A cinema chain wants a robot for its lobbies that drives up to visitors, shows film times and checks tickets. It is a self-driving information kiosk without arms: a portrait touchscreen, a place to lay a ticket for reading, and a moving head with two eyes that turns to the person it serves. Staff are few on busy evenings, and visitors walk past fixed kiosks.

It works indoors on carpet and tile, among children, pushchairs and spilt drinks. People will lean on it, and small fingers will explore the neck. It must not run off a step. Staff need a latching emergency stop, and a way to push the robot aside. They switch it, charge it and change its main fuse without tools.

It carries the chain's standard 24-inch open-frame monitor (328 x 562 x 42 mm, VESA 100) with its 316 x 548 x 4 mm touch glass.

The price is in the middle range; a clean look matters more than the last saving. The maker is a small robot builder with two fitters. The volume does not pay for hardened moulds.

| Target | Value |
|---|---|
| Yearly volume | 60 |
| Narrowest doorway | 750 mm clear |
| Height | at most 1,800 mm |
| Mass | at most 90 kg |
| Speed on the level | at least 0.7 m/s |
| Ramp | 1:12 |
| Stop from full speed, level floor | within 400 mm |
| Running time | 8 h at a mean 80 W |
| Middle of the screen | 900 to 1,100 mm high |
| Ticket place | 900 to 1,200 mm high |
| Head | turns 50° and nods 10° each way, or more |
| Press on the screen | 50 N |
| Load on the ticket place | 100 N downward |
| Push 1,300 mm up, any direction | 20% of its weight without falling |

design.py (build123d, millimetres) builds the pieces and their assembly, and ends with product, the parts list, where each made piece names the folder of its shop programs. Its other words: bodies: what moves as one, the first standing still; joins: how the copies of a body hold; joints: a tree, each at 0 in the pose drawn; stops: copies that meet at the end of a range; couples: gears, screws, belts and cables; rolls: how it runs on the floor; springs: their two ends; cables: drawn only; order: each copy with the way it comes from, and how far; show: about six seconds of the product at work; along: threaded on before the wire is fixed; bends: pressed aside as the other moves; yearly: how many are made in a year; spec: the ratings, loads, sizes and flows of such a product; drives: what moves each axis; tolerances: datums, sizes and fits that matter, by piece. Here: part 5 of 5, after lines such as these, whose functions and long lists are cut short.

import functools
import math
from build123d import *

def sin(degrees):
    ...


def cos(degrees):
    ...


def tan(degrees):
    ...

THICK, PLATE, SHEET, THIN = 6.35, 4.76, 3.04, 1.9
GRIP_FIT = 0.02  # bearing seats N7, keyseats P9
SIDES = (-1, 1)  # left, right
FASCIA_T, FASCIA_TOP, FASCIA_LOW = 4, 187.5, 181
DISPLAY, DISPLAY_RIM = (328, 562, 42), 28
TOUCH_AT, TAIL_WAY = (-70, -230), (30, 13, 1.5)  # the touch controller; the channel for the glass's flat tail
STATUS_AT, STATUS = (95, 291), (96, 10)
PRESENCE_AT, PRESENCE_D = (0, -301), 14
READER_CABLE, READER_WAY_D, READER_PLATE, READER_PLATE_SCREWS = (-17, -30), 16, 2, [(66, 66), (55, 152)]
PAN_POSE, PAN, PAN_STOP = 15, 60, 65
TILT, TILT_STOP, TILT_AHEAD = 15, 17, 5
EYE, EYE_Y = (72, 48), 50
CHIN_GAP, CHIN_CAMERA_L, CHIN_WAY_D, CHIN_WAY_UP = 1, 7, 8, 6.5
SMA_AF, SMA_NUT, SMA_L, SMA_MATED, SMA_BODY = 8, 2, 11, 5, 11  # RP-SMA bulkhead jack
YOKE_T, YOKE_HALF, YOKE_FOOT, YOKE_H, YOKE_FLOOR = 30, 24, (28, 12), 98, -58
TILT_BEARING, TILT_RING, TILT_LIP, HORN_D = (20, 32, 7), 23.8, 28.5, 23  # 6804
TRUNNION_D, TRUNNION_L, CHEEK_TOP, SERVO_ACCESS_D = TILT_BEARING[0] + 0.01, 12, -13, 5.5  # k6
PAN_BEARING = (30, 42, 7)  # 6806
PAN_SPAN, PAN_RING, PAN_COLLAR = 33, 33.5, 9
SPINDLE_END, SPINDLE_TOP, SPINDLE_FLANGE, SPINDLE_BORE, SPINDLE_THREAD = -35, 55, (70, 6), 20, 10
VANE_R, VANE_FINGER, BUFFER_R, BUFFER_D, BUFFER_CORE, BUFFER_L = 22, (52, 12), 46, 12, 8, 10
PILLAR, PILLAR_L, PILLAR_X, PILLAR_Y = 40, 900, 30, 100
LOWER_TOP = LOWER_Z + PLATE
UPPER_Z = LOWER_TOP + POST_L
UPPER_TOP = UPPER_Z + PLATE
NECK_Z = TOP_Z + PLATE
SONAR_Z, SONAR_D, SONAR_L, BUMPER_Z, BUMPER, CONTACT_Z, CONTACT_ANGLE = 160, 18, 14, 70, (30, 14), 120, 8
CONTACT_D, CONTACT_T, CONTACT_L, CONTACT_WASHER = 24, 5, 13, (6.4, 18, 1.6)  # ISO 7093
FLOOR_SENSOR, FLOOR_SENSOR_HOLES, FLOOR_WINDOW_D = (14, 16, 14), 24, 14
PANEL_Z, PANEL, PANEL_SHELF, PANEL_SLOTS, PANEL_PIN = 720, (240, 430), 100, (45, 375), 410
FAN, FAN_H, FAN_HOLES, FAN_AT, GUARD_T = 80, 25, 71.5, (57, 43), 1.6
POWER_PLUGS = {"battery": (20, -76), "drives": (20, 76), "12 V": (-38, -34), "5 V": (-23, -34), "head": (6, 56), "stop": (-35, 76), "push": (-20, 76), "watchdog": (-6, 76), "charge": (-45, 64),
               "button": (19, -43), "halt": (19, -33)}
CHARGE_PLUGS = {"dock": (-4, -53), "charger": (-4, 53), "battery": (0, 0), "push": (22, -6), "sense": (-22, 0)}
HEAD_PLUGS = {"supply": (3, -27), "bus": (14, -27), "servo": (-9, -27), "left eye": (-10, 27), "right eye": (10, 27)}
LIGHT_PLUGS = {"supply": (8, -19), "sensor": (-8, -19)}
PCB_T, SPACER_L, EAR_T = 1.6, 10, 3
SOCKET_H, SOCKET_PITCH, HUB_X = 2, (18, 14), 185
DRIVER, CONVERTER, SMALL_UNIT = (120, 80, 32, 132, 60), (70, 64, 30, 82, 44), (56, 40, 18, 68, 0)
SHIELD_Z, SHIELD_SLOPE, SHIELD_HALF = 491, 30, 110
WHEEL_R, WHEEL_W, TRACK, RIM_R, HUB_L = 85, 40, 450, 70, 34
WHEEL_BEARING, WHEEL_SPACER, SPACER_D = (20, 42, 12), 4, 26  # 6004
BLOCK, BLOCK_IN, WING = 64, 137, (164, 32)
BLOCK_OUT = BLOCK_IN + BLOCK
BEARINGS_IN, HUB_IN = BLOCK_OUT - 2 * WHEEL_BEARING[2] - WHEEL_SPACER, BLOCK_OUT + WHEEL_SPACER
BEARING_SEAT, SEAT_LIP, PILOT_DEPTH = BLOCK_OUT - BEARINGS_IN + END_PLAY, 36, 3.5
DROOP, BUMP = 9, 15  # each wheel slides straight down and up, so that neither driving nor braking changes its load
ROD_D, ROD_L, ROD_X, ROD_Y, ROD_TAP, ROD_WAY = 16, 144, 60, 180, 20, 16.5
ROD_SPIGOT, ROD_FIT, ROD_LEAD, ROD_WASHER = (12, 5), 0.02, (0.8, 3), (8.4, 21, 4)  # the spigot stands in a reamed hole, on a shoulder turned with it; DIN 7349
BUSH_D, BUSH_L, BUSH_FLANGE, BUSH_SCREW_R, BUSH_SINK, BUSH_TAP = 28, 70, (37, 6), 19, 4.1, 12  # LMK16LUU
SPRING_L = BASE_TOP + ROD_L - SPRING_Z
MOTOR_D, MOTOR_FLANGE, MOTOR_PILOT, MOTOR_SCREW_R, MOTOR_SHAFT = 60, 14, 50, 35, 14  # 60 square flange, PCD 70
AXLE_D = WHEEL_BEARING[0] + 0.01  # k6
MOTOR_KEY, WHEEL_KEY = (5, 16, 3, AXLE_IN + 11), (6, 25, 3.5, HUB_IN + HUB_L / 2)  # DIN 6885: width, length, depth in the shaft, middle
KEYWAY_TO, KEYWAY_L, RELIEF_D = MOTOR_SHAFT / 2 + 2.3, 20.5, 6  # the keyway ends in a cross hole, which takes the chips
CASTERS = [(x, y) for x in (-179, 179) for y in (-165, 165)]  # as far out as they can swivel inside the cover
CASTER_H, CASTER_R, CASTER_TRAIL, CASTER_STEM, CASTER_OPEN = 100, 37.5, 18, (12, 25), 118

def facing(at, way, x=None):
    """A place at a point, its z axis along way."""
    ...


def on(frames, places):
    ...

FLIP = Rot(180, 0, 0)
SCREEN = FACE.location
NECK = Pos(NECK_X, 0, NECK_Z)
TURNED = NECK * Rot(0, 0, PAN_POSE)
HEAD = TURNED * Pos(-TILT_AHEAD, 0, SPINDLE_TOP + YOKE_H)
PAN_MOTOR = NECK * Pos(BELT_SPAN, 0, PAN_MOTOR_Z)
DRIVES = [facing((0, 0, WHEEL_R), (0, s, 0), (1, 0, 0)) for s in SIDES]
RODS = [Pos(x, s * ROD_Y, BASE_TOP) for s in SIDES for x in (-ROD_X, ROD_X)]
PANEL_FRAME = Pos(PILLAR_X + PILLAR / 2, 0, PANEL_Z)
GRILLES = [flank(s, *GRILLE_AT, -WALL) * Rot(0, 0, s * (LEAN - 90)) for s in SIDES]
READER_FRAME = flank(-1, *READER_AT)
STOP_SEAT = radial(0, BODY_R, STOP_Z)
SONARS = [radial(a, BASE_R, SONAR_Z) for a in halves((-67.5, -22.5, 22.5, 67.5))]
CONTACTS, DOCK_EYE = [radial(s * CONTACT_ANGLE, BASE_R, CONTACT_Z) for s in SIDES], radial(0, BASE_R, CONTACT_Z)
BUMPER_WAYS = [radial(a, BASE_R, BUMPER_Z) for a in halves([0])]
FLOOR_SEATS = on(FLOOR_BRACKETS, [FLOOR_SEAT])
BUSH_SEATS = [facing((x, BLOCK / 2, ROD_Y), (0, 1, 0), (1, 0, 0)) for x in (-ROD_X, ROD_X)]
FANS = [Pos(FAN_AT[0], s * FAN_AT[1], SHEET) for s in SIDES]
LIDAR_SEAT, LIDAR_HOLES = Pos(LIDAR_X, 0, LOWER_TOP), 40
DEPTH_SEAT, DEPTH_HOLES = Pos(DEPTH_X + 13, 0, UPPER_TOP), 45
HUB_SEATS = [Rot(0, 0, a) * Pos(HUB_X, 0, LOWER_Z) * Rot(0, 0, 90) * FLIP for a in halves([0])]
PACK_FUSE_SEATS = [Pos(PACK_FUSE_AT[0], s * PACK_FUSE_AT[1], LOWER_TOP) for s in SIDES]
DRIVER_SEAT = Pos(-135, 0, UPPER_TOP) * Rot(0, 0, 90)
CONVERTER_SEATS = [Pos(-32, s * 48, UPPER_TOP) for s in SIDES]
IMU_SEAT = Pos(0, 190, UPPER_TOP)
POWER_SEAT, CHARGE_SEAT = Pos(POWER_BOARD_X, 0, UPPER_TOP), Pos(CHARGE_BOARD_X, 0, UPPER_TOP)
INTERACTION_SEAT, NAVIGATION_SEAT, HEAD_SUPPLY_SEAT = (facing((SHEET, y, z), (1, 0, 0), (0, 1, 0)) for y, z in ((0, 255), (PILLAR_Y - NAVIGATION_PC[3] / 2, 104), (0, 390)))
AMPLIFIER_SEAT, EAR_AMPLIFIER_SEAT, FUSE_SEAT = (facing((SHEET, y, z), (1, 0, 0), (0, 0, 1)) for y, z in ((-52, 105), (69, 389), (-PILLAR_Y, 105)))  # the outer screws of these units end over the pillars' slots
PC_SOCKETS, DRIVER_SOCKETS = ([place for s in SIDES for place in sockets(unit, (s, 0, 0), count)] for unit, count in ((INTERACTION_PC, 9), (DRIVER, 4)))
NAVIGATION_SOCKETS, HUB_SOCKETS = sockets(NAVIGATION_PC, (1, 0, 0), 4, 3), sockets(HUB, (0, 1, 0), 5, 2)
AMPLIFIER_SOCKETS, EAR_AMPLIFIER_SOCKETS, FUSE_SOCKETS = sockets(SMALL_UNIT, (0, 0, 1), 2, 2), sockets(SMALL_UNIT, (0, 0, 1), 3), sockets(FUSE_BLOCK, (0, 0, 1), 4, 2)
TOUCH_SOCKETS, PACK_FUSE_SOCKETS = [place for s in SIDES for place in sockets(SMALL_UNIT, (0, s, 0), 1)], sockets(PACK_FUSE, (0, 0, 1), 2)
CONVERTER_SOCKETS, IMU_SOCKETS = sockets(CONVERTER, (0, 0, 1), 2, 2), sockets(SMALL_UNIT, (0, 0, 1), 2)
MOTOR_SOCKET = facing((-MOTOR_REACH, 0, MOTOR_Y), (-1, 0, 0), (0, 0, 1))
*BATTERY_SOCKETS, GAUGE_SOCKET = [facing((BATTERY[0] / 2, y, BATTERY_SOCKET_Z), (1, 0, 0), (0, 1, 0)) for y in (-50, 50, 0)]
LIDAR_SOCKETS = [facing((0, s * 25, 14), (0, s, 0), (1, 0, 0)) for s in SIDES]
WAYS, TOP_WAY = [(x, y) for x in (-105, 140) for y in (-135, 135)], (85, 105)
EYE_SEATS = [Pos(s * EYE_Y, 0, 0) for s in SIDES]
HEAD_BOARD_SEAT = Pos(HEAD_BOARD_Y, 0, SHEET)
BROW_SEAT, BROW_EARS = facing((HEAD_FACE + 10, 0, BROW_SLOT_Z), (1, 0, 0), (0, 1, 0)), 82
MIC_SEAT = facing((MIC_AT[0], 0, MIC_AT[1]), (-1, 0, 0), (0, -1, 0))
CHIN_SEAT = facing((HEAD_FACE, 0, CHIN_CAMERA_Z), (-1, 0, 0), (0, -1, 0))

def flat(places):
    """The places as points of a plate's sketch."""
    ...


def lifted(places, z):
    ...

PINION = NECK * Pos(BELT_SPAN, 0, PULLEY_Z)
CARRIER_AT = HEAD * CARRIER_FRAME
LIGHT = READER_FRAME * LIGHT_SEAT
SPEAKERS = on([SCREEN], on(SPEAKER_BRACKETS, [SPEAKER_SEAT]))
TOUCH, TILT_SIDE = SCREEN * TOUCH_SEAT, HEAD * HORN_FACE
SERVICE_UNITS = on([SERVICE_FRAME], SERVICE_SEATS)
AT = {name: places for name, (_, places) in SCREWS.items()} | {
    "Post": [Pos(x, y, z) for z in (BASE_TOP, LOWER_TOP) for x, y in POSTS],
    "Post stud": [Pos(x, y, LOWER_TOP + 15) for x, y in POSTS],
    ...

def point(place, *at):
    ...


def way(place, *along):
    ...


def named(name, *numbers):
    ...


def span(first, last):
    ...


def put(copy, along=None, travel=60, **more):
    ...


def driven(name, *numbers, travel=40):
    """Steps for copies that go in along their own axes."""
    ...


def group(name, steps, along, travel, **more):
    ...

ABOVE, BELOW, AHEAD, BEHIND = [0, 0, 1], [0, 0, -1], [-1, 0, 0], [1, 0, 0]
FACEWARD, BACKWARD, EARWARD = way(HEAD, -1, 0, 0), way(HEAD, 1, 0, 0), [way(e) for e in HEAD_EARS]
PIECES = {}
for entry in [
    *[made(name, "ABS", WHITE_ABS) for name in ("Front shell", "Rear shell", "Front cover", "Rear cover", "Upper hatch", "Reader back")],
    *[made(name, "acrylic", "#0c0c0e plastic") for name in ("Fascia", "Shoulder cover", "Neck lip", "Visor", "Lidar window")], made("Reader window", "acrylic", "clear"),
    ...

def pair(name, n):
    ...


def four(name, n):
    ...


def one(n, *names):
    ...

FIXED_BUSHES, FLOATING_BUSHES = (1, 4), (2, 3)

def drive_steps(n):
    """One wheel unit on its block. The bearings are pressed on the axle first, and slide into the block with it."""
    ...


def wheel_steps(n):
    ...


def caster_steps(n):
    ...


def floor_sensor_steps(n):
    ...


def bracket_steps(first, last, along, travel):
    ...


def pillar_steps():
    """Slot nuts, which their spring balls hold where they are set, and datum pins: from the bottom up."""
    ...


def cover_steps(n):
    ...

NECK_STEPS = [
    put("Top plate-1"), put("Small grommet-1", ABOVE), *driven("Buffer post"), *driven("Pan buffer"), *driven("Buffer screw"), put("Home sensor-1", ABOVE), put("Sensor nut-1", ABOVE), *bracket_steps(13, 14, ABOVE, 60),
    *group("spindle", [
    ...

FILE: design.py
READER_STEPS = [
    put("Reader housing-1"), *driven("Large insert", *span(5, 9)), *driven("Small insert", 19, 20), put("Ticket sensor-1", way(READER_FRAME), 100), put("Reader window-1", BELOW, 30),
    *group("scanner", [put("Light board-1"), put("Code scanner-1", ABOVE), *driven("Scanner screw"), put(named("Light spacer"), BELOW), *driven("Light screw", *span(1, 4))], way(READER_FRAME, 0, 0, -1), 120),
    *driven("Light screw", *span(5, 8), travel=30), put("Reader back-1", way(READER_FRAME, 0, 0, -1)), *driven("Back screw")]
ORDER = [
    put("Base plate-1"), put(named("Shell bracket", *span(15, 20)), ABOVE), put(named("Skid"), BELOW), *driven("Skid screw", travel=60),
    put(named("Guide rod", *span(1, 4)), ABOVE), *driven("Rod washer"), *driven("Rod screw", *span(1, 4)),
    put(named("Stop collar", *span(1, 4)), ABOVE, 160), put(named("Bump stop", 1, 3, 5, 7), ABOVE, 160),
    *group("left drive", drive_steps(1), ABOVE, 190), *group("right drive", drive_steps(2), ABOVE, 190), *[put(four("Bush screw", k), ABOVE, 80) for k in FLOATING_BUSHES],
    put(named("Bump stop", 2, 4, 6, 8), ABOVE, 80), put(named("Suspension spring", *span(1, 4)), ABOVE, 100), put(named("Spring cap", *span(1, 4)), ABOVE, 70), *driven("Rod tie"), *driven("Rod screw", *span(5, 8)),
    *[step for n in span(1, 4) for step in caster_steps(n)], *driven("Bridge screw", travel=160),
    put(named("Post", *span(1, 4)), ABOVE, 160), *driven("Post screw", *span(1, 4)), *driven("Post stud"),
    *group("lower deck", [put("Lower deck-1"), put(named("Grommet", *span(1, 4)), ABOVE), put("Lidar-1", ABOVE), *driven("Lidar screw"), *bracket_steps(1, 8, ABOVE, 90), *bracket_steps(9, 12, BELOW, 90),
                          put(named("Sensor hub", 1, 2), BELOW, 90), *driven("Unit screw", *span(1, 4), travel=90), *[step for n in span(1, 5) for step in floor_sensor_steps(n)],
                          *driven("Floor bracket screw", travel=90), put(one(1, "Load fuse", "Charge fuse"), ABOVE, 90), *driven("Unit screw", *span(19, 22), travel=90)], ABOVE, 60),
    put(named("Post", *span(5, 8)), ABOVE, 90), put("Battery tray-1", ABOVE, 180),
    *group("strap", [put("Battery strap-1"), put("Battery pad-1", BELOW, 150)], ABOVE, 180), *driven("Strap screw", travel=180),
    *group("upper deck", [put("Upper deck-1"), put(named("Grommet", *span(5, 8)), ABOVE), put("Depth camera-1", ABOVE), *driven("Camera screw"), put("Motor driver-1", ABOVE), put(one(1, "Converter 12 V", "Converter 5 V", "Inertial sensor"), ABOVE),
                          *driven("Unit screw", *span(5, 18), travel=60), *driven("Board spacer", *span(1, 10), travel=60), put("Power board-1", ABOVE), *group("charge board", [put("Charge board-1"), put("Thermal switch-1", ABOVE)], ABOVE, 60), *driven("Board screw", *span(1, 10), travel=60),
                          put(named("Pillar"), ABOVE), *driven("Pillar screw", 1, 2)], ABOVE, 40),
    *driven("Post screw", *span(5, 8), travel=930), *pillar_steps(),
    put(named("Gusset", 1, 2), ABOVE, 920), *driven("Gusset screw", travel=920), *driven("Gusset nut"), *driven("Slot screw", *span(1, 4), travel=180), put(named("Cable holder"), ABOVE, 760),
    put(named("Shell bar", 1, 2), AHEAD, 300), *driven("Slot screw", *span(5, 8), travel=300),
    *group("display", [put(one(1, "Display", "Display panel")), put(one(1, "Left display bracket", "Right display bracket"), way(SCREEN, 0, 0, -1), 40), *driven("Display screw", travel=220),
                       put("Touch glass-1", way(SCREEN)), put("Touch controller-1", way(TOUCH), 220), *driven("Controller screw", travel=220),
                       put(named("Speaker bracket", 1, 2), way(TOUCH), 220), *driven("Speaker bracket screw", travel=220),
                       *[put(f"Speaker-{n}", way(SPEAKERS[n - 1])) for n in (1, 2)], *driven("Speaker screw")], AHEAD, 340),
    *driven("Slot screw", *span(9, 12)),
    *group("service panel", [put("Service panel-1"), put(one(1, "Main fuse", "Isolator switch", "Charge socket", "Brake release switch", "Power button"), BEHIND),
                             *driven("Panel nut", *span(1, 5), travel=120)], BEHIND, 240),
    *driven("Slot screw", *span(13, 16), travel=240),
    *group("board panel", [put("Board panel-1"), put(named("Fan", 1, 2), ABOVE, 420), put(named("Fan guard", 1, 2), ABOVE, 420), *driven("Fan screw", travel=420), put(one(1, "Interaction computer", "Navigation computer", "Amplifier", "Ear amplifier", "Fuse block", "Head converter"), BEHIND, 120),
                           *driven("Panel screw", travel=120)], BEHIND, 240),
    *driven("Slot screw", *span(17, 20), travel=240), put("Drip shield-1", BEHIND, 240), *driven("Slot screw", 21, 22, travel=240),
    *group("neck", NECK_STEPS, ABOVE, 130), *driven("Pillar screw", 3, 4, travel=190),
    *group("shoulder", [put("Shoulder cover-1"), put("Neck lip-1", ABOVE), put("Neck wiper-1", BELOW), put("Joint strip-1", AHEAD), put(named("Shoulder post", 1, 2), BELOW),
                        *driven("Large insert", 10, 11)], ABOVE, 180), *driven("Shoulder screw", travel=110),
    *wheel_steps(1), *wheel_steps(2), put("Battery-1", BEHIND, 420), put("Battery stop-1", path=[[0, 0, 3], [170, 0, 0]]), *driven("Stop screw"),
    *group("front cover", cover_steps(1), AHEAD, 330),
    *group("rear cover", [*cover_steps(2), put("Dock receiver-1", BEHIND), *driven("Charging contact"), *driven("Contact washer"), *driven("Contact nut", 1, 2), *driven("Contact nut", 3, 4)], BEHIND, 330),
    *driven("Cover screw"),
    *group("front shell", [put("Front shell-1"), *[step for n in span(1, 4) for step in group(f"block {n}", [put(f"Shell block-{n}"), *driven("Large insert", n)], BEHIND, 60)],
                           *[put(f"Speaker grille-{n}", path=[way(GRILLES[n - 1], 0, 0, -20), [300, 0, 0]]) for n in (1, 2)],
                           put("Camera bezel-1", AHEAD, 80), put("Lidar window-1", BEHIND, 330), put("Fascia-1", ABOVE, 760), put(one(1, "Status light", "Presence sensor"), way(SCREEN)),
                           *group("reader", READER_STEPS, way(READER_FRAME), 40), *driven("Reader screw", travel=60)], AHEAD, 360),
    *driven("Shell screw", *span(1, 4)), put("Glass gasket-1", way(SCREEN), 30), *driven("Block screw", travel=300),
    *group("rear shell", [put("Rear shell-1"), put(named("Seam strip", 1, 2), AHEAD), *driven("Hatch nut"), put("Emergency stop button-1", BEHIND, 130), *driven("Panel nut", 6, travel=210)], BEHIND, 320),
    *driven("Shell screw", *span(5, 10)),
    put(one(1, "Upper hatch", "Lower hatch"), BEHIND, 160), *driven("Hatch screw"),
    *group("sleeve", [put("Neck sleeve-1"), put("Neck boot-1", BELOW)], ABOVE, 140), *driven("Sleeve screw", travel=130), *driven("Stop pin"), *driven("Tilt dowel"),
    *group("tilt bearing", [put("Tilt bracket-1"), put(one(1, "Tilt bearing inner ring", "Tilt bearing outer ring"), EARWARD[1]), put("Trunnion-1", EARWARD[0])], EARWARD[0], 60), *driven("Tilt bracket screw"),
    put(one(1, "Tilt servo", "Servo horn"), ABOVE), *driven("Servo screw"),  # these are tightened through the bracket once the horn is screwed to the trunnion, so that the servo lines up with the bearing
    *group("head frame", [put("Head frame-1"), put(one(1, "Idler bearing inner ring", "Idler bearing outer ring"), EARWARD[1]), put("Eye carrier-1", FACEWARD), *driven("Frame screw", travel=90),
                          *driven("Board spacer", *span(11, 14), travel=90), put(named("Eye display", 1, 2), FACEWARD), *driven("Eye screw", travel=90), put("Head board-1", BACKWARD, 90),
                          *driven("Board screw", *span(11, 14), travel=90)], FACEWARD, 100),
    *driven("Horn screw", travel=100), put("Idler screw-1", EARWARD[1], 110),
    *group("head front", [put("Head front-1"), *driven("Small insert", *span(1, 6), 9, 10, travel=80), put("Brow camera-1", BACKWARD, 80), *driven("Sensor screw", 1, 2, travel=80),
                          put(one(1, "Chin camera", "Visor"), FACEWARD)], None, 0, path=[way(HEAD, -6.5, 0, 0), way(HEAD, -4, 0, 4), way(HEAD, -110, 0, 0)]),
    *driven("Carrier screw", travel=100),
    *group("head rear", [put("Head rear-1"), *driven("Small insert", 7, 8, 11, 12), put("Microphone array-1", FACEWARD), *driven("Sensor screw", 3, 4),
                         put(named("Aerial socket", 1, 2), path=[[0, 0, -30], way(HEAD, -80, 0, 0)]), *driven("Aerial nut"), *driven("Aerial")],
           None, 0, path=[way(HEAD, 3.5, 0, 0), way(HEAD, 16.5, 0, 5.2), way(HEAD, 16, 0, 1.6), way(HEAD, 80, 0, 0)]),
    *[step for n in (1, 2) for step in group(f"ear {n}", [put(f"Ear pod-{n}"), *driven("Small insert", *span(10 + 3 * n, 12 + 3 * n))], EARWARD[n - 1], 40)],
    *driven("Pod screw"), *driven("Ear speaker"), *driven("Ear ring"), *driven("Ring screw"),
]

BODIES = {"body": ["Base plate-1"],
          "neck": one(1, "Spindle", "Bearing spacer", "Spindle collar", "Stop vane", "Spindle pulley", "Pulley key", "Spindle nut", "Neck sleeve", "Neck boot", "Yoke", "Tilt servo", "Idler screw", "Idler bearing inner ring",
                      "Tilt bracket", "Tilt bearing outer ring")
          + named("Pan bearing inner ring", 1, 2) + [c for name in ("Yoke dowel", "Stop pin", "Yoke screw", "Sleeve screw", "Servo screw", "Tilt dowel", "Tilt bracket screw") for c in named(name)],
          "pan pulley": one(1, "Pan motor shaft", "Motor pulley", "Pulley set screw"),
          "head": one(1, "Head frame", "Servo horn", "Trunnion", "Tilt bearing inner ring", "Idler bearing outer ring", "Eye carrier", "Head board", "Head front", "Head rear", "Visor", "Brow camera", "Chin camera", "Microphone array")
          + named("Eye display", 1, 2) + named("Aerial socket", 1, 2) + named("Board spacer", *span(11, 14)) + named("Board screw", *span(11, 14)) + named("Small insert", *span(1, 18))
          + [c for name in ("Ear pod", "Ear ring", "Ear speaker", "Aerial", "Aerial nut", "Horn screw", "Frame screw", "Eye screw", "Carrier screw", "Sensor screw", "Pod screw", "Ring screw") for c in named(name)]}
JOINTS = [{"name": "head pan", "type": "hinge", "on": "body", "moves": "neck", "at": point(NECK), "axis": ABOVE, "range": [-PAN - PAN_POSE, PAN - PAN_POSE]},
          {"name": "pan pulley", "type": "hinge", "on": "body", "moves": "pan pulley", "at": point(PINION), "axis": ABOVE},
          {"name": "head tilt", "type": "hinge", "on": "neck", "moves": "head", "at": point(HEAD), "axis": EARWARD[1], "range": [-TILT, TILT]}]
DRIVEN = [{"joint": "head pan", "by": one(1, "Pan motor", "Pan motor shaft"), "rated": 2.2, "peak": 4.5, "speed": 60},
          {"joint": "head tilt", "by": one(1, "Tilt servo", "Servo horn"), "rated": 1.5, "peak": 3, "speed": 45}]
WHEELS, STOPS, SPRINGS = [], [], []
JOINS = [[a, b, "glue"] for a, b in [
    ("Fascia-1", "Front shell-1"), ("Touch glass-1", "Display-1"), ("Status light-1", "Front shell-1"), ("Camera bezel-1", "Front shell-1"), ("Lidar window-1", "Front shell-1"),
    ("Bumper-1", "Front cover-1"), ("Bumper-2", "Rear cover-1"), ("Dock receiver-1", "Rear cover-1"), ("Seam strip-1", "Rear shell-1"), ("Seam strip-2", "Rear shell-1"),
    ("Reader window-1", "Reader housing-1"), ("Visor-1", "Head front-1"), ("Chin camera-1", "Head front-1"),
    ("Presence sensor-1", "Front shell-1"), ("Ticket sensor-1", "Reader housing-1"), ("Battery pad-1", "Battery strap-1"), ("Thermal switch-1", "Charge board-1"), ("Neck boot-1", "Neck sleeve-1"),
    *[(copy, "Shoulder cover-1") for copy in named("Shoulder post", 1, 2) + one(1, "Neck lip", "Neck wiper", "Joint strip")],
    *[(copy, "Front shell-1") for copy in named("Shell block", *span(1, 4)) + named("Speaker grille", 1, 2)]]]
JOINS += [[copy, f"Pillar-{n % 2 + 1}", "clamp"] for n, copy in enumerate(named("Cable holder"))]
# The inserts and the hatch nuts are knurled and melted in, not pressed cold
JOINS += [[a, b, "press"] for a, b in [
    ("Idler bearing outer ring-1", "Head frame-1"), ("Glass gasket-1", "Touch glass-1"), *zip(named("Datum pin"), 5 * ["Pillar-1"] + 5 * ["Pillar-2"]),
    *zip(named("Sonar"), 4 * ["Front cover-1"] + 4 * ["Rear cover-1"]), *[(copy, "Rear shell-1") for copy in named("Hatch nut")],
    ("Tilt bearing outer ring-1", "Tilt bracket-1"), ("Tilt bearing inner ring-1", "Trunnion-1"),
    *[(copy, "Yoke-1") for copy in named("Stop pin") + named("Tilt dowel")], *[(copy, "Spindle-1") for copy in named("Yoke dowel")], *zip(named("Pan buffer"), named("Buffer post", 1, 2)),
    *[(copy, "Neck housing-1") for copy in named("Pan bearing outer ring", 1, 2)],
    *zip(named("Large insert"), named("Shell block", *span(1, 4)) + 5 * ["Reader housing-1"] + named("Shoulder post", 1, 2)),
    *zip(named("Small insert"), 6 * ["Head front-1"] + 2 * ["Head rear-1"] + 2 * ["Head front-1"] + 2 * ["Head rear-1"] + 3 * ["Ear pod-1"] + 3 * ["Ear pod-2"] + 2 * ["Reader housing-1"])]]
for n, (side, s) in enumerate(zip(("left", "right"), SIDES), 1):
    block, wheel = f"{side} suspension", f"{side} wheel"
    BODIES[block] = one(n, "Drive block", "Drive motor", "Bearing retainer") + pair("Linear bush", n) + pair("Wheel bearing outer ring", n) + four("Motor screw", n) + named("Bush screw", *span(8 * n - 7, 8 * n))
    BODIES[wheel] = one(n, "Axle", "Drive shaft", "Motor key", "Wheel key", "Wheel", "Tyre", "Wheel washer", "Wheel screw") + pair("Wheel bearing inner ring", n) + pair("Axle spacer", n)
    JOINTS += [{"name": block, "type": "slide", "on": "body", "moves": block, "at": [0, s * ROD_Y, WHEEL_R], "axis": ABOVE, "range": [-DROOP, BUMP]},
               {"name": wheel, "type": "hinge", "on": block, "moves": wheel, "at": [0, s * TRACK / 2, WHEEL_R], "axis": [0, -1, 0]}]
    DRIVEN.append({"joint": wheel, "by": one(n, "Drive motor", "Drive shaft"), "rated": 7.5, "peak": 15, "speed": 540, "brake": True})
    WHEELS.append([wheel, f"Tyre-{n}"])
    STOPS += [{"joint": block, "at": end, "between": [f"Linear bush-{2 * n}", stop]} for end, stop in zip((-DROOP, BUMP), pair("Bump stop", 2 * n))]
    JOINS += [[copy, f"Axle-{n}", "press"] for copy in pair("Wheel bearing inner ring", n)] + [[f"Motor key-{n}", f"Drive shaft-{n}", "press"]]
    for k in (2 * n - 1, 2 * n):
        SPRINGS.append({"copy": f"Suspension spring-{k}", "from": [block, point(RODS[k - 1], 0, 0, ROD_L - SPRING_L)], "to": ["body", point(RODS[k - 1], 0, 0, ROD_L)]})
        JOINS += [[copy, f"Guide rod-{k}", "press"] for copy in pair("Bump stop", k)]
for n, (x, y) in enumerate(CASTERS, 1):
    fork, wheel = f"caster {n} swivel", f"caster {n} wheel"
    BODIES |= {fork: [f"Caster fork-{n}"], wheel: [f"Caster wheel-{n}"]}
    JOINTS += [{"name": fork, "type": "hinge", "on": "body", "moves": fork, "at": [x, y, CASTER_H - 10], "axis": ABOVE},
               {"name": wheel, "type": "hinge", "on": fork, "moves": wheel, "at": [x + CASTER_TRAIL, y, CASTER_R], "axis": [0, -1, 0]}]
    WHEELS.append([wheel, f"Caster wheel-{n}"])

# ================================================================ cables
def leave(place, run, body="body"):
    """The first two corners of a cable: its plug, and a straight run out of it."""
    return [(body, place.position), (body, (place * Pos(0, 0, run)).position)]


def enter(place, run, body="body"):
    return leave(place, run, body)[::-1]


def to(**changed):
    """The next corner, by the coordinates that change."""
    return [changed]


def via(body, frame, *corners):
    return [(body, (frame * Pos(*corner)).position) for corner in corners]


def cable(d, route, finish="black rubber"):
    """A cable along a line of corners, each of them rounded."""
    corners = []
    for item in route:
        corners.append(("body", Vector(*({**dict(zip("xyz", corners[-1][1])), **item}.values()))) if isinstance(item, dict) else item)
    legs = [b - a for (_, a), (_, b) in zip(corners, corners[1:])]
    turns = [0] + [tan(a.get_angle(b) / 2) for a, b in zip(legs, legs[1:])] + [0]
    room = [0.97 * leg.length / (a + b + 1e-6) for leg, a, b in zip(legs, turns, turns[1:])]
    through = [(*corners[0], legs[0])]
    for k, (body, at) in enumerate(corners[1:-1], 1):
        cut = turns[k] * min(BEND_DIAMETERS * d, room[k - 1], room[k])
        through += [(body, at + leg.normalized() * s * cut, leg) for leg, s in ((legs[k - 1], -1), (legs[k], 1))][:2 if cut > 1 else 1]
    through.append((*corners[-1], legs[-1]))
    return {"d": d, "finish": finish, "through": [[body, [round(v, 2) for v in at], [round(v, 4) for v in along.normalized()]] for body, at, along in through]}


def plugs(seat, places):
    """The mouths of a boxed unit's sockets."""
    return lifted(on([seat], places), SOCKET_H)


def board_plug(name, shift=0):
    return POWER_SEAT * Pos(*POWER_PLUGS[name], SPACER_L + PCB_T) * Pos(shift, 0)


def charge_plug(name, shift=0):
    return CHARGE_SEAT * Pos(*CHARGE_PLUGS[name], SPACER_L + PCB_T) * Pos(shift, 0)


def head_plug(name):
    return CARRIER_AT * HEAD_BOARD_SEAT * Pos(*HEAD_PLUGS[name], SPACER_L + PCB_T)


def back(place, depth, across=0):
    return place * Pos(across, 0, -depth) * FLIP


def riser(side, lane):
    """Lanes beside the pillars: power on the left, signals on the right."""
    return to(x=PILLAR_X + 14 + lane % 4 * 7, y=side * (PILLAR_Y + 32 + lane // 4 * 7))


def shaft(n, lane):
    """Lanes through one of the ways in both decks: lane 0 in the middle, the others round it."""
    return to(x=WAYS[n][0] + WAY_LANE * bool(lane) * cos(60 * lane), y=WAYS[n][1] + WAY_LANE * bool(lane) * sin(60 * lane))


def to_hub(start, n, half):
    """From a sensor on the rim to a socket of its half's hub, in a loop that lets the cover come away."""
    mouth = HUBS[half][n]
    bearing, r = math.degrees(math.atan2(start[-1][1].Y, start[-1][1].X)), math.hypot(start[-1][1].X, start[-1][1].Y)
    wide = abs(sin(bearing)) > sin(45)
    turn = via("body", Rot(0, 0, bearing), (r - 6, 0, LOOP_Z)) if start[-1][1].Z > LOOP_Z + 25 else []
    return start + turn + via("body", Rot(0, 0, 180 - 180 * half), *[(205, math.copysign(186, sin(bearing) * cos(bearing)), LOOP_Z)] * wide) + [("body", (mouth * Pos(0, 0, 30)).position - Vector(0, 0, 45))] + enter(mouth, 30)


def from_riser(side, lane, mouth, run=32):
    """Up a lane beside a pillar and into a socket."""
    return riser(side, lane) + to(z=mouth.position.Z - 35) + enter(mouth, run)


def past_the_shield(x, y, z):
    """Down from the service panel, in front of the drip shield or beside it, to a height under it."""
    return to(z=SHIELD_Z + 58) + to(x=x, y=y, z=SHIELD_Z + (42 if abs(y) < SHIELD_HALF else -4)) + to(z=z)


def up_the_neck(lane):
    """Through spindle and yoke, free to twist: lane 0 in the middle, the others round it."""
    x, y = (NECK_LANE * bool(lane) * f(lane * 45) for f in (cos, sin))
    return via("body", TURNED, (x, y, SPINDLE_END - 45), (x, y, SPINDLE_END - 5)) + via("neck", HEAD, (TILT_AHEAD + x, y, -YOKE_H), (TILT_AHEAD + x, y, YOKE_FLOOR + 14 - 0.8 * x))


def into_the_reader(across):
    """Through the flank and behind the recess, up into the hood."""
    x, y = READER_CABLE
    return via("body", READER_FRAME, (x - 3, y - 2 - across, -45), (x - 3, y - 2 - across, 6), (12 + across, -8, 6), (42 + across, 117, 6))


BEND_DIAMETERS, WAY_LANE, NECK_LANE, RED, YELLOW = 5, 12, 5.5, "red rubber", "yellow rubber"
FRONT_LEFT, FRONT_RIGHT, REAR_LEFT, REAR_RIGHT = range(4)
LOOP_Z, DECK_RUN, NECK_RUN = 122, UPPER_TOP + 62, NECK_Z + SPINDLE_END - 45
PC, NAVIGATOR = plugs(PANEL_FRAME * INTERACTION_SEAT, PC_SOCKETS), plugs(PANEL_FRAME * NAVIGATION_SEAT, NAVIGATION_SOCKETS)
PC_LEFT, PC_RIGHT = PC[:9], PC[9:]
AMPLIFIER, EAR_AMPLIFIER, FUSES = (plugs(PANEL_FRAME * seat, places) for seat, places in ((AMPLIFIER_SEAT, AMPLIFIER_SOCKETS), (EAR_AMPLIFIER_SEAT, EAR_AMPLIFIER_SOCKETS), (FUSE_SEAT, FUSE_SOCKETS)))
SERVO_DRIVER, IMU, HUBS = plugs(DRIVER_SEAT, DRIVER_SOCKETS), plugs(IMU_SEAT, IMU_SOCKETS), [plugs(seat, HUB_SOCKETS) for seat in HUB_SEATS]
TWELVE, FIVE, HEAD_SUPPLY = (plugs(seat, CONVERTER_SOCKETS) for seat in (*CONVERTER_SEATS, PANEL_FRAME * HEAD_SUPPLY_SEAT))
LOAD_PLUG, CHARGE_PLUG, GAUGE_PLUG = lifted(on([Pos(0, 0, LOWER_TOP + THIN)], [*BATTERY_SOCKETS, GAUGE_SOCKET]), 6)
LOAD_FUSE, CHARGE_FUSE = (plugs(seat, PACK_FUSE_SOCKETS) for seat in PACK_FUSE_SEATS)
LIDAR_PLUGS, TOUCH_PLUGS = lifted(on([LIDAR_SEAT], LIDAR_SOCKETS), 8), plugs(TOUCH, TOUCH_SOCKETS)
MAIN_FUSE, ISOLATOR, CHARGE_SOCKET, RELEASE_KEY, POWER_BUTTON = SERVICE_UNITS
ISOLATOR_POLES = [ISOLATOR * Pos(0, 4 * s) for s in SIDES]  # load, charge
DISPLAY_PLUGS = [SCREEN * facing((-20 * s, -173, -35), (0, -1, 0)) for s in SIDES]
PAN_PLUGS = [PAN_MOTOR * facing((0, 17.5 * s, -64), (0, s, 0)) for s in SIDES]

# Rails
#   25.6 V, 30 A: battery, 40 A fuse beside its socket, main fuse, isolator, power board
#   charge, 8 A: the dock contacts and the charge socket each have a fuse and diodes of their own on the charge board, which feeds the battery through its thermal switch, the isolator's second pole
#     and a 15 A fuse beside the battery's socket; the power board senses both inlets, and keeps the drives off while the charger is plugged in
#   drive supply 25.6 V, 21 A peak for the wheels and 2 A for the head: power board (25 A fuse, two 30 A relays in series, a precharge relay across the second) to the motor driver and the head converter;
#     one channel of the stop button drops the first relay and the other both the second and the precharge, the watchdog and the brake release key drop all, and the brakes close; all contacts are read back before each start
#   brake release, 2 A: charge board (on the battery's side of the thermal switch), key switch, motor driver; it opens both brakes for pushing, with the robot on or off, while the isolator is closed
#   head 12 V, 5 A: head converter to the pan motor and the head board, which feeds the tilt servo and makes 5 V for the eyes
#   switched 25.6 V, 7 A: the power board's main switch, to both converters below and the relays' coils; the power button closes it, and its controller halts the computers and opens it,
#     at a second press or when the battery falls under 23.5 V
#   12 V, 12 A: converter to the fuse block: both computers, display, amplifier, lidar, fans; the light board and the status light hang on the interaction computer's digital I/O
#   5 V, 3 A: converter to both sensor hubs and the inertial sensor; cameras, microphones, scanner, touch controller and ear amplifier live on USB
# Drivers and inputs
#   drive motors with brakes, Hall sensors and encoders: motor driver, one hybrid cable each; the driver hears the navigation computer over CAN
#   bumpers: the driver's limit inputs; the front one stops forward travel and the rear one reverse, so that the robot can back off; lidar and sonars slow it to a creep before it touches
#   pan motor with its encoder and the home sensor: its own driver, on the navigation computer's bus; tilt servo and eyes: head board, on the interaction computer's RS-485
#   battery gauge (CAN; the robot docks at 10 %), lidar, depth camera, inertial sensor, sensor hubs (sonars, floor sensors, dock receiver), watchdog: navigation computer
#   display, touch controller, halt request, scanner, presence sensor, status light, cameras, microphones, aerials: interaction computer; touch glass: touch controller; power button: power board
#   speakers: amplifier; ear speakers: ear amplifier; ticket sensor: light board
CABLES = [
    # 25.6 V
    cable(4.5, leave(LOAD_PLUG * Pos(-7, 0), 32) + enter(LOAD_FUSE[0], 38), RED),
    cable(4.5, leave(LOAD_FUSE[1], 70) + shaft(REAR_LEFT, 1) + to(z=DECK_RUN + 30) + to(x=80, y=-25, z=530) + enter(back(MAIN_FUSE, 44, -4), 36), RED),
    cable(4.5, leave(back(MAIN_FUSE, 44, 4), 30) + enter(back(ISOLATOR_POLES[0], 44, -4), 30), RED),
    cable(4.5, leave(back(ISOLATOR_POLES[0], 44, 4), 48) + past_the_shield(116, -119, DECK_RUN - 10) + enter(board_plug("battery", 3.6), 40), RED),
    cable(4.5, leave(LOAD_PLUG * Pos(7, 0), 44) + to(y=-105, z=UPPER_Z - 45) + shaft(REAR_LEFT, 0) + to(z=DECK_RUN - 20) + enter(board_plug("battery", -3.6), 30)),
    cable(7, leave(board_plug("drives"), 46) + to(x=-60, y=-20, z=DECK_RUN + 32) + to(x=-162, y=-104) + enter(SERVO_DRIVER[3], 42)),
    *[cable(4, leave(board_plug(name), 55 + 3 * s) + enter(unit[1], 35 + 3 * s), RED) for s, name, unit in zip(SIDES, ("12 V", "5 V"), (TWELVE, FIVE))],
    *[cable(7, leave(SERVO_DRIVER[2 + 2 * s], 45) + shaft(n, 0) + to(z=145) + to(x=-232, y=105 * s) + enter(drive * MOTOR_SOCKET * Pos(0, 0, 8), 52, f"{side} suspension"), "orange rubber")
      for s, side, n, drive in zip(SIDES, ("left", "right"), (FRONT_LEFT, FRONT_RIGHT), DRIVES)],
    # Charge; each dock lead ends in a ring lug between its contact's two nuts
    *[cable(3.5, leave(back(contact, CONTACT_L), 25) + to(x=240, y=110 * s, z=LOOP_Z + 12) + shaft(n, 3) + to(z=DECK_RUN + 14 + 3 * s) + enter(charge_plug("dock", 2.5 * s), 64 + 3 * s), finish)
      for s, n, contact, finish in zip(SIDES, (REAR_LEFT, REAR_RIGHT), CONTACTS, (RED, "black rubber"))],
    cable(5, leave(back(CHARGE_SOCKET, 28), 40) + past_the_shield(-4, 26, DECK_RUN + 22) + enter(charge_plug("charger"), 80)),
    cable(3.5, leave(back(ISOLATOR_POLES[1], 44, -4), 58) + past_the_shield(-4, 0, DECK_RUN + 26) + enter(charge_plug("battery", 2.5), 84), RED),
    cable(3.5, leave(back(ISOLATOR_POLES[1], 44, 4), 36) + past_the_shield(122, 119, DECK_RUN + 20) + shaft(REAR_RIGHT, 5) + to(z=UPPER_Z - 66) + enter(CHARGE_FUSE[1], 70), RED),
    cable(3.5, leave(CHARGE_FUSE[0], 38) + enter(CHARGE_PLUG * Pos(7, 0), 32), RED),
    cable(3.5, leave(charge_plug("battery", -2.5), 54) + shaft(REAR_RIGHT, 0) + to(z=UPPER_Z - 45) + to(x=180, y=105) + enter(CHARGE_PLUG * Pos(-7, 0), 44)),
    cable(2.5, leave(charge_plug("sense"), 40) + enter(board_plug("charge"), 40)),
    # Stop circuit, bumpers and brake release
    cable(4, leave(back(STOP_SEAT, 42), 20) + to(y=-110) + riser(-1, 7) + to(z=DECK_RUN + 22) + to(x=96) + enter(board_plug("stop"), 72), YELLOW),
    cable(3, leave(board_plug("watchdog"), 58) + to(x=110, y=132) + from_riser(1, 3, NAVIGATOR[5])),
    cable(3, leave(back(BUMPER_WAYS[0], 0), 45) + to(z=LOOP_Z + 12) + to(x=-215, y=-140) + shaft(FRONT_LEFT, 3) + to(z=SERVO_DRIVER[1].position.Z) + enter(SERVO_DRIVER[1], 40), YELLOW),
    cable(3, leave(back(BUMPER_WAYS[1], 0), 45) + to(z=LOOP_Z + 4) + to(x=215, y=140) + shaft(REAR_RIGHT, 2) + to(z=UPPER_Z - 12) + shaft(FRONT_RIGHT, 2) + to(z=SERVO_DRIVER[5].position.Z + 20) + enter(SERVO_DRIVER[5], 40), YELLOW),
    cable(2.5, leave(back(RELEASE_KEY, 44, -5), 48) + past_the_shield(-4, -22, DECK_RUN + 30) + enter(charge_plug("push"), 88), RED),
    cable(2.5, leave(back(RELEASE_KEY, 44), 56) + to(z=SHIELD_Z + 66) + to(x=-10, y=-58, z=SHIELD_Z + 48) + to(x=-144, y=-95, z=DECK_RUN + 12) + enter(SERVO_DRIVER[2], 33), RED),
    cable(2.5, leave(back(RELEASE_KEY, 44, 5), 26) + past_the_shield(104, 116, DECK_RUN + 8) + enter(board_plug("push"), 62), YELLOW),
    # Power button, halt request and battery gauge
    cable(2.5, leave(back(POWER_BUTTON, 30), 24) + past_the_shield(106, -116, DECK_RUN - 8) + enter(board_plug("button"), 44)),
    cable(2.5, leave(board_plug("halt"), 36) + to(x=96, y=132, z=DECK_RUN + 18) + from_riser(1, 2, PC_RIGHT[6])),
    cable(3, leave(GAUGE_PLUG, 54) + to(y=110, z=UPPER_Z - 34) + shaft(REAR_RIGHT, 6) + to(z=DECK_RUN - 10) + to(x=110, y=148) + from_riser(1, 6, NAVIGATOR[10])),
    # 12 V and 5 V
    cable(5, leave(TWELVE[0], 50) + to(y=-142) + riser(-1, 3) + to(z=780) + to(x=109) + enter(FUSES[4], 30), RED),
    cable(4, leave(FUSES[2], 38) + to(y=124) + enter(NAVIGATOR[11], 32), RED),
    cable(3, leave(FUSES[3], 26) + enter(AMPLIFIER[3], 32), RED),
    cable(2.5, leave(FUSES[6], 34) + to(y=-132) + riser(-1, 1) + to(z=DECK_RUN + 30) + shaft(FRONT_LEFT, 4) + to(z=LIDAR_PLUGS[0].position.Z) + enter(LIDAR_PLUGS[0], 50), RED),
    cable(4, leave(FUSES[7], 30) + to(y=-126, z=PC_LEFT[0].position.Z) + enter(PC_LEFT[0], 34), RED),
    cable(4, leave(FUSES[5], 28) + to(y=-140) + to(x=-20, z=800) + enter(DISPLAY_PLUGS[0], 26), RED),
    *[cable(2, leave(PANEL_FRAME * fan * facing((0, s * FAN / 2, FAN_H / 2), (0, s, 0)), 14) + to(z=PANEL_Z + 48) + to(y=-72 + 4 * s) + enter(way_out, 28)) for s, fan, way_out in zip(SIDES, FANS, FUSES)],
    cable(4, leave(board_plug("head"), 50) + to(x=88, y=-132, z=DECK_RUN + 32) + riser(-1, 2) + to(z=PANEL_Z + 410) + to(x=112, y=-90) + enter(HEAD_SUPPLY[2], 27), RED),
    cable(3, leave(HEAD_SUPPLY[0], 40) + to(y=-57.5) + enter(PAN_PLUGS[0], 40), RED),
    cable(3, leave(FIVE[3], 44) + to(x=-38, y=150) + enter(IMU[0], 36), RED),
    cable(3, leave(FIVE[2], 30) + shaft(FRONT_RIGHT, 5) + to(z=LOOP_Z + 28) + to(x=-232, y=90) + enter(HUBS[0][6], 23), RED),
    cable(3, leave(FIVE[0], 40) + to(x=72, y=62) + shaft(REAR_RIGHT, 4) + to(z=LOOP_Z + 28) + to(x=232, y=90) + enter(HUBS[1][8], 23), RED),
    # Navigation
    cable(3, leave(SERVO_DRIVER[6], 32) + to(z=DECK_RUN + 14) + to(x=-60, y=132) + from_riser(1, 0, NAVIGATOR[0])),
    cable(4, leave(LIDAR_PLUGS[1], 50) + shaft(FRONT_RIGHT, 3) + to(z=DECK_RUN + 6) + from_riser(1, 5, NAVIGATOR[6])),
    cable(4, leave(DEPTH_SEAT * facing((0, 45, 12.5), (0, 1, 0)), 30) + to(x=-150, y=124, z=DECK_RUN - 14) + to(x=-60, y=146) + from_riser(1, 9, NAVIGATOR[7])),
    cable(3, leave(IMU[1], 30) + to(x=30, y=160, z=DECK_RUN + 20) + from_riser(1, 8, NAVIGATOR[4])),
    cable(3, leave(HUBS[0][5], 38) + to(y=100, z=LOOP_Z + 38) + shaft(FRONT_RIGHT, 1) + to(z=DECK_RUN) + from_riser(1, 10, NAVIGATOR[1])),
    cable(3, leave(HUBS[1][9], 38) + to(y=100, z=LOOP_Z + 38) + shaft(REAR_RIGHT, 1) + to(z=DECK_RUN - 4) + from_riser(1, 7, NAVIGATOR[2])),
    cable(3, leave(PAN_PLUGS[1], 70) + riser(1, 11) + to(z=NAVIGATOR[3].position.Z + 22) + enter(NAVIGATOR[3], 32)),
    cable(2.5, leave(NECK * Pos(-BUFFER_R, 0, 27 - PAN_COLLAR), 12) + to(x=32, y=32) + to(x=TOP_WAY[0], y=TOP_WAY[1]) + to(z=1200) + enter(PAN_PLUGS[1] * Pos(3, 0), 30)),
    cable(4, leave(NAVIGATOR[9], 48) + enter(PC_RIGHT[8], 52), "blue rubber"),
    *[cable(2.5, to_hub(leave(back(sonar, SONAR_L), 25), (0, 1, 3, 4)[k % 4], k // 4)) for k, sonar in enumerate(SONARS)],
    *[cable(2.5, to_hub(leave(seat * facing((FLOOR_SENSOR[0] / 2, 0, FLOOR_SENSOR[2] / 2), (1, 0, 0)), 28), n, half)) for seat, n, half in zip(FLOOR_SEATS, (7, 2, 8, 5, 7), (0, 0, 0, 1, 1))],
    cable(2.5, leave(back(DOCK_EYE, 16), 44) + enter(HUBS[1][2], 36)),
    # Interaction
    cable(5, leave(DISPLAY_PLUGS[1], 26) + to(x=-20, y=146) + from_riser(1, 11, PC_RIGHT[5])),
    cable(0.3, via("body", SCREEN * Pos(TOUCH_AT[0], -DISPLAY[1] / 2), (0, TAIL_WAY[1] - 2, -0.15), (0, -1.5, -0.9), (0, -1.5, -DISPLAY_RIM - SMALL_UNIT[2] / 2)) + enter(TOUCH_PLUGS[1], 12), "orange plastic"),
    cable(3, leave(TOUCH_PLUGS[0], 24) + to(x=-20, y=100, z=820) + to(x=0, y=139) + from_riser(1, 5, PC_RIGHT[4])),
    cable(3, leave(PC_RIGHT[3], 44) + to(x=104) + enter(EAR_AMPLIFIER[0], 31)),
    cable(3, leave(PC_LEFT[1], 28) + to(x=114) + enter(AMPLIFIER[1], 41)),
    *[cable(3, leave(speaker * FLIP, 18) + to(x=-10, y=139 * s) + to(x=105) + to(x=122, y=100 * s) + enter(mouth, 49)) for s, speaker, mouth in zip(SIDES, SPEAKERS, (AMPLIFIER[2], AMPLIFIER[0]))],
    cable(2.5, leave(back(SCREEN * Pos(*PRESENCE_AT), 16 - FASCIA_T), 45) + to(x=-10, y=139, z=740) + from_riser(1, 4, PC_RIGHT[7])),
    cable(2, leave(back(SCREEN * Pos(*STATUS_AT), 0), 36) + to(y=-139) + to(z=PANEL_Z + 430) + riser(-1, 5) + to(z=PC_LEFT[2].position.Z + 35) + enter(PC_LEFT[2], 32)),
    cable(3, leave(PC_LEFT[3], 40) + to(x=30, y=-140, z=1050) + into_the_reader(2) + enter(back(LIGHT, 27), 26)),
    cable(2.5, leave(PC_LEFT[4], 34) + to(x=30, y=-134, z=1060) + into_the_reader(-2) + enter(back(LIGHT * Pos(*LIGHT_PLUGS["supply"]), 0), 53), RED),
    cable(1.5, leave(READER_FRAME * facing((0, 3, 6), (0, 1, 0)), 72) + enter(back(LIGHT * Pos(*LIGHT_PLUGS["sensor"]), 0), 18)),

    # Head
    cable(3.5, leave(HEAD_SUPPLY[3], 22) + to(z=NECK_RUN) + up_the_neck(0) + via("head", HEAD, (40, 0, -45)) + enter(head_plug("supply"), 79, "head"), RED),
    cable(2.5, leave(PC_LEFT[8], 26) + to(z=NECK_RUN) + up_the_neck(8) + via("head", HEAD, (44, 4, -42)) + enter(head_plug("bus"), 79, "head")),
    cable(3, leave(PC_RIGHT[0], 26) + to(z=NECK_RUN) + up_the_neck(7) + via("head", HEAD, (36, -4, -47), (36, 0, 44), (-10, 0, 44)) + enter(HEAD * BROW_SEAT * Pos(0, 0, 6.5), 15, "head")),
    cable(3, leave(PC_LEFT[7], 32) + to(x=82, z=NECK_RUN) + up_the_neck(4) + enter(back(HEAD * CHIN_SEAT * Pos(0, CHIN_WAY_UP), CHIN_CAMERA_L), 30, "head")),
    cable(3, leave(PC_RIGHT[1], 32) + to(x=82, z=NECK_RUN) + up_the_neck(3) + via("head", HEAD, (42, 6, -43), (42, 6, 36)) + enter(HEAD * MIC_SEAT * facing((0, -4, 3), (0, -1, 0)), 22, "head")),
    *[cable(1.4, leave(mouth, 38) + to(x=82, z=NECK_RUN) + up_the_neck(lane) + via("head", HEAD, (34, 3 * s, -46)) + enter(back(aerial, SMA_BODY), 28, "head"))
      for s, mouth, lane, aerial in zip(SIDES, (PC_LEFT[6], PC_RIGHT[2]), (6, 1), AT["Aerial socket"])],
    *[cable(2, leave(mouth, 24 - 4 * s) + to(z=NECK_RUN) + up_the_neck(lane) + via("head", HEAD, (30, 4 * s, -44), (25, 90 * s, -12)) + enter(back(ear, 20), 22, "head"))
      for s, mouth, lane, ear in zip(SIDES, EAR_AMPLIFIER[1:], (5, 2), AT["Ear speaker"])],
    cable(2.5, leave(HEAD * facing((17.25, 0, -22), BEHIND), 12, "neck") + enter(head_plug("servo"), 68, "head")),
    cable(1, leave(CARRIER_AT * EYE_SEATS[0] * Pos(0, 0, 6), 22, "head") + via("head", HEAD, (-26, -EYE_Y, 27)) + enter(head_plug("left eye"), 13, "head"), "grey plastic"),
    cable(1, leave(CARRIER_AT * EYE_SEATS[1] * Pos(0, 0, 6), 4, "head") + via("head", HEAD, (-44, EYE_Y, 40), (-26, EYE_Y + 10, 40)) + enter(head_plug("right eye"), 13, "head"), "grey plastic"),
]

product = {
    "name": "Cinema guide kiosk robot",
    "yearly": 60,
    "pieces": PIECES,
    "bodies": BODIES,
    "joins": JOINS,
    "joints": JOINTS,
    "stops": STOPS,
    "springs": SPRINGS,
    "bends": [["Neck wiper-1", "Neck sleeve-1"]],
    "couples": [{"follows": "pan pulley", "drive": "head pan", "between": ["Motor pulley-1", "Spindle pulley-1"], "belt": "Pan belt-1"}],
    "drives": DRIVEN,
    "rolls": {"along": AHEAD, "wheels": WHEELS},
    "cables": CABLES,
    # Each band lies round the size as drawn, which for pressed seats and journals is the middle of N7 and of k6
    "tolerances": {"Drive block": {"general": "ISO 2768-mK", "features": [{"at": [0, WHEEL_BEARING[1] / 2, BEARINGS_IN + WHEEL_BEARING[2] / 2], "size": "H7", "ra": 1.6},
                                                                          {"at": [0, (WHEEL_BEARING[1] + SEAT_LIP) / 4, BLOCK_OUT - BEARING_SEAT], "place": 0.05},
                                                                          {"at": point(BUSH_SEATS[0], BUSH_D / 2, 0, -WING[1] / 2), "size": "H7", "position": 0.05}]},
                   "Base plate": {"general": "ISO 2768-mK", "features": [{"at": [x + ROD_SPIGOT[0] / 2, y, THICK / 2], "size": "H7", "position": 0.1} for x, y in flat(RODS)]},
                   "Guide rod": {"general": "ISO 2768-mK", "features": [{"at": [0, (ROD_SPIGOT[0] - ROD_FIT) / 2, -ROD_SPIGOT[1] / 2], "size": "js7", "position": 0.03},
                                                                        {"at": [0, (ROD_SPIGOT[0] + ROD_D) / 4, 0], "place": 0.02}]},
                   "Tilt bracket": {"general": "ISO 2768-mK", "features": [{"at": [0, (TILT_BEARING[1] - GRIP_FIT) / 2, TILT_BEARING[2] / 2], "size": "JS7", "ra": 1.6}]},
                   "Trunnion": {"general": "ISO 2768-mK", "features": [{"at": [0, TRUNNION_D / 2, TILT_BEARING[2] / 2], "size": "js6", "ra": 0.8}]},
                   "Neck housing": {"general": "ISO 2768-mK", "features": [{"at": [0, (PAN_BEARING[1] - GRIP_FIT) / 2, PAN_SPAN / 2], "size": "JS7", "ra": 1.6}]},
                   "Axle": {"general": "ISO 2768-mK", "features": [{"at": [0, AXLE_D / 2, BEARINGS_IN + WHEEL_BEARING[2] / 2], "size": "js6", "ra": 0.8},
                                                                   {"at": [0, MOTOR_SHAFT / 2, MOTOR_KEY[3]], "size": "H7", "position": 0.03, "ra": 1.6},
                                                                   *[{"at": [x, s * key[0] / 2, key[3]], "place": 0.015} for x, key in ((KEYWAY_TO - 1, MOTOR_KEY), (AXLE_D / 2 - 2, WHEEL_KEY)) for s in SIDES]]},
                   "Spindle": {"general": "ISO 2768-mK", "features": [{"at": [0, PAN_BEARING[0] / 2, PAN_SPAN / 2], "size": "h6", "ra": 0.8}]}},
    "order": ORDER,
    "show": [{"move": {"roll": 500, "head pan": -PAN_POSE}, "seconds": 1.6}, {"move": {"head pan": -70}, "seconds": 1}, {"move": {"head pan": 40, "head tilt": 12}, "seconds": 1.6},
             {"move": {"head tilt": -14}, "seconds": 0.6}, {"move": {"head tilt": 0, "head pan": 0}, "seconds": 0.7}, {"light": True, "seconds": 0.7}],
    "spec": {"grams": 65000, "volts": 25.6, "watts": 80, "run_hours": 8, "mates": [["Display-1", "VESA 100"]],
             "loads": [{"on": "Touch glass-1", "newtons": 50, "way": way(SCREEN, 0, 0, -1)}, {"on": "Reader housing-1", "newtons": 100, "way": BELOW}]},
}
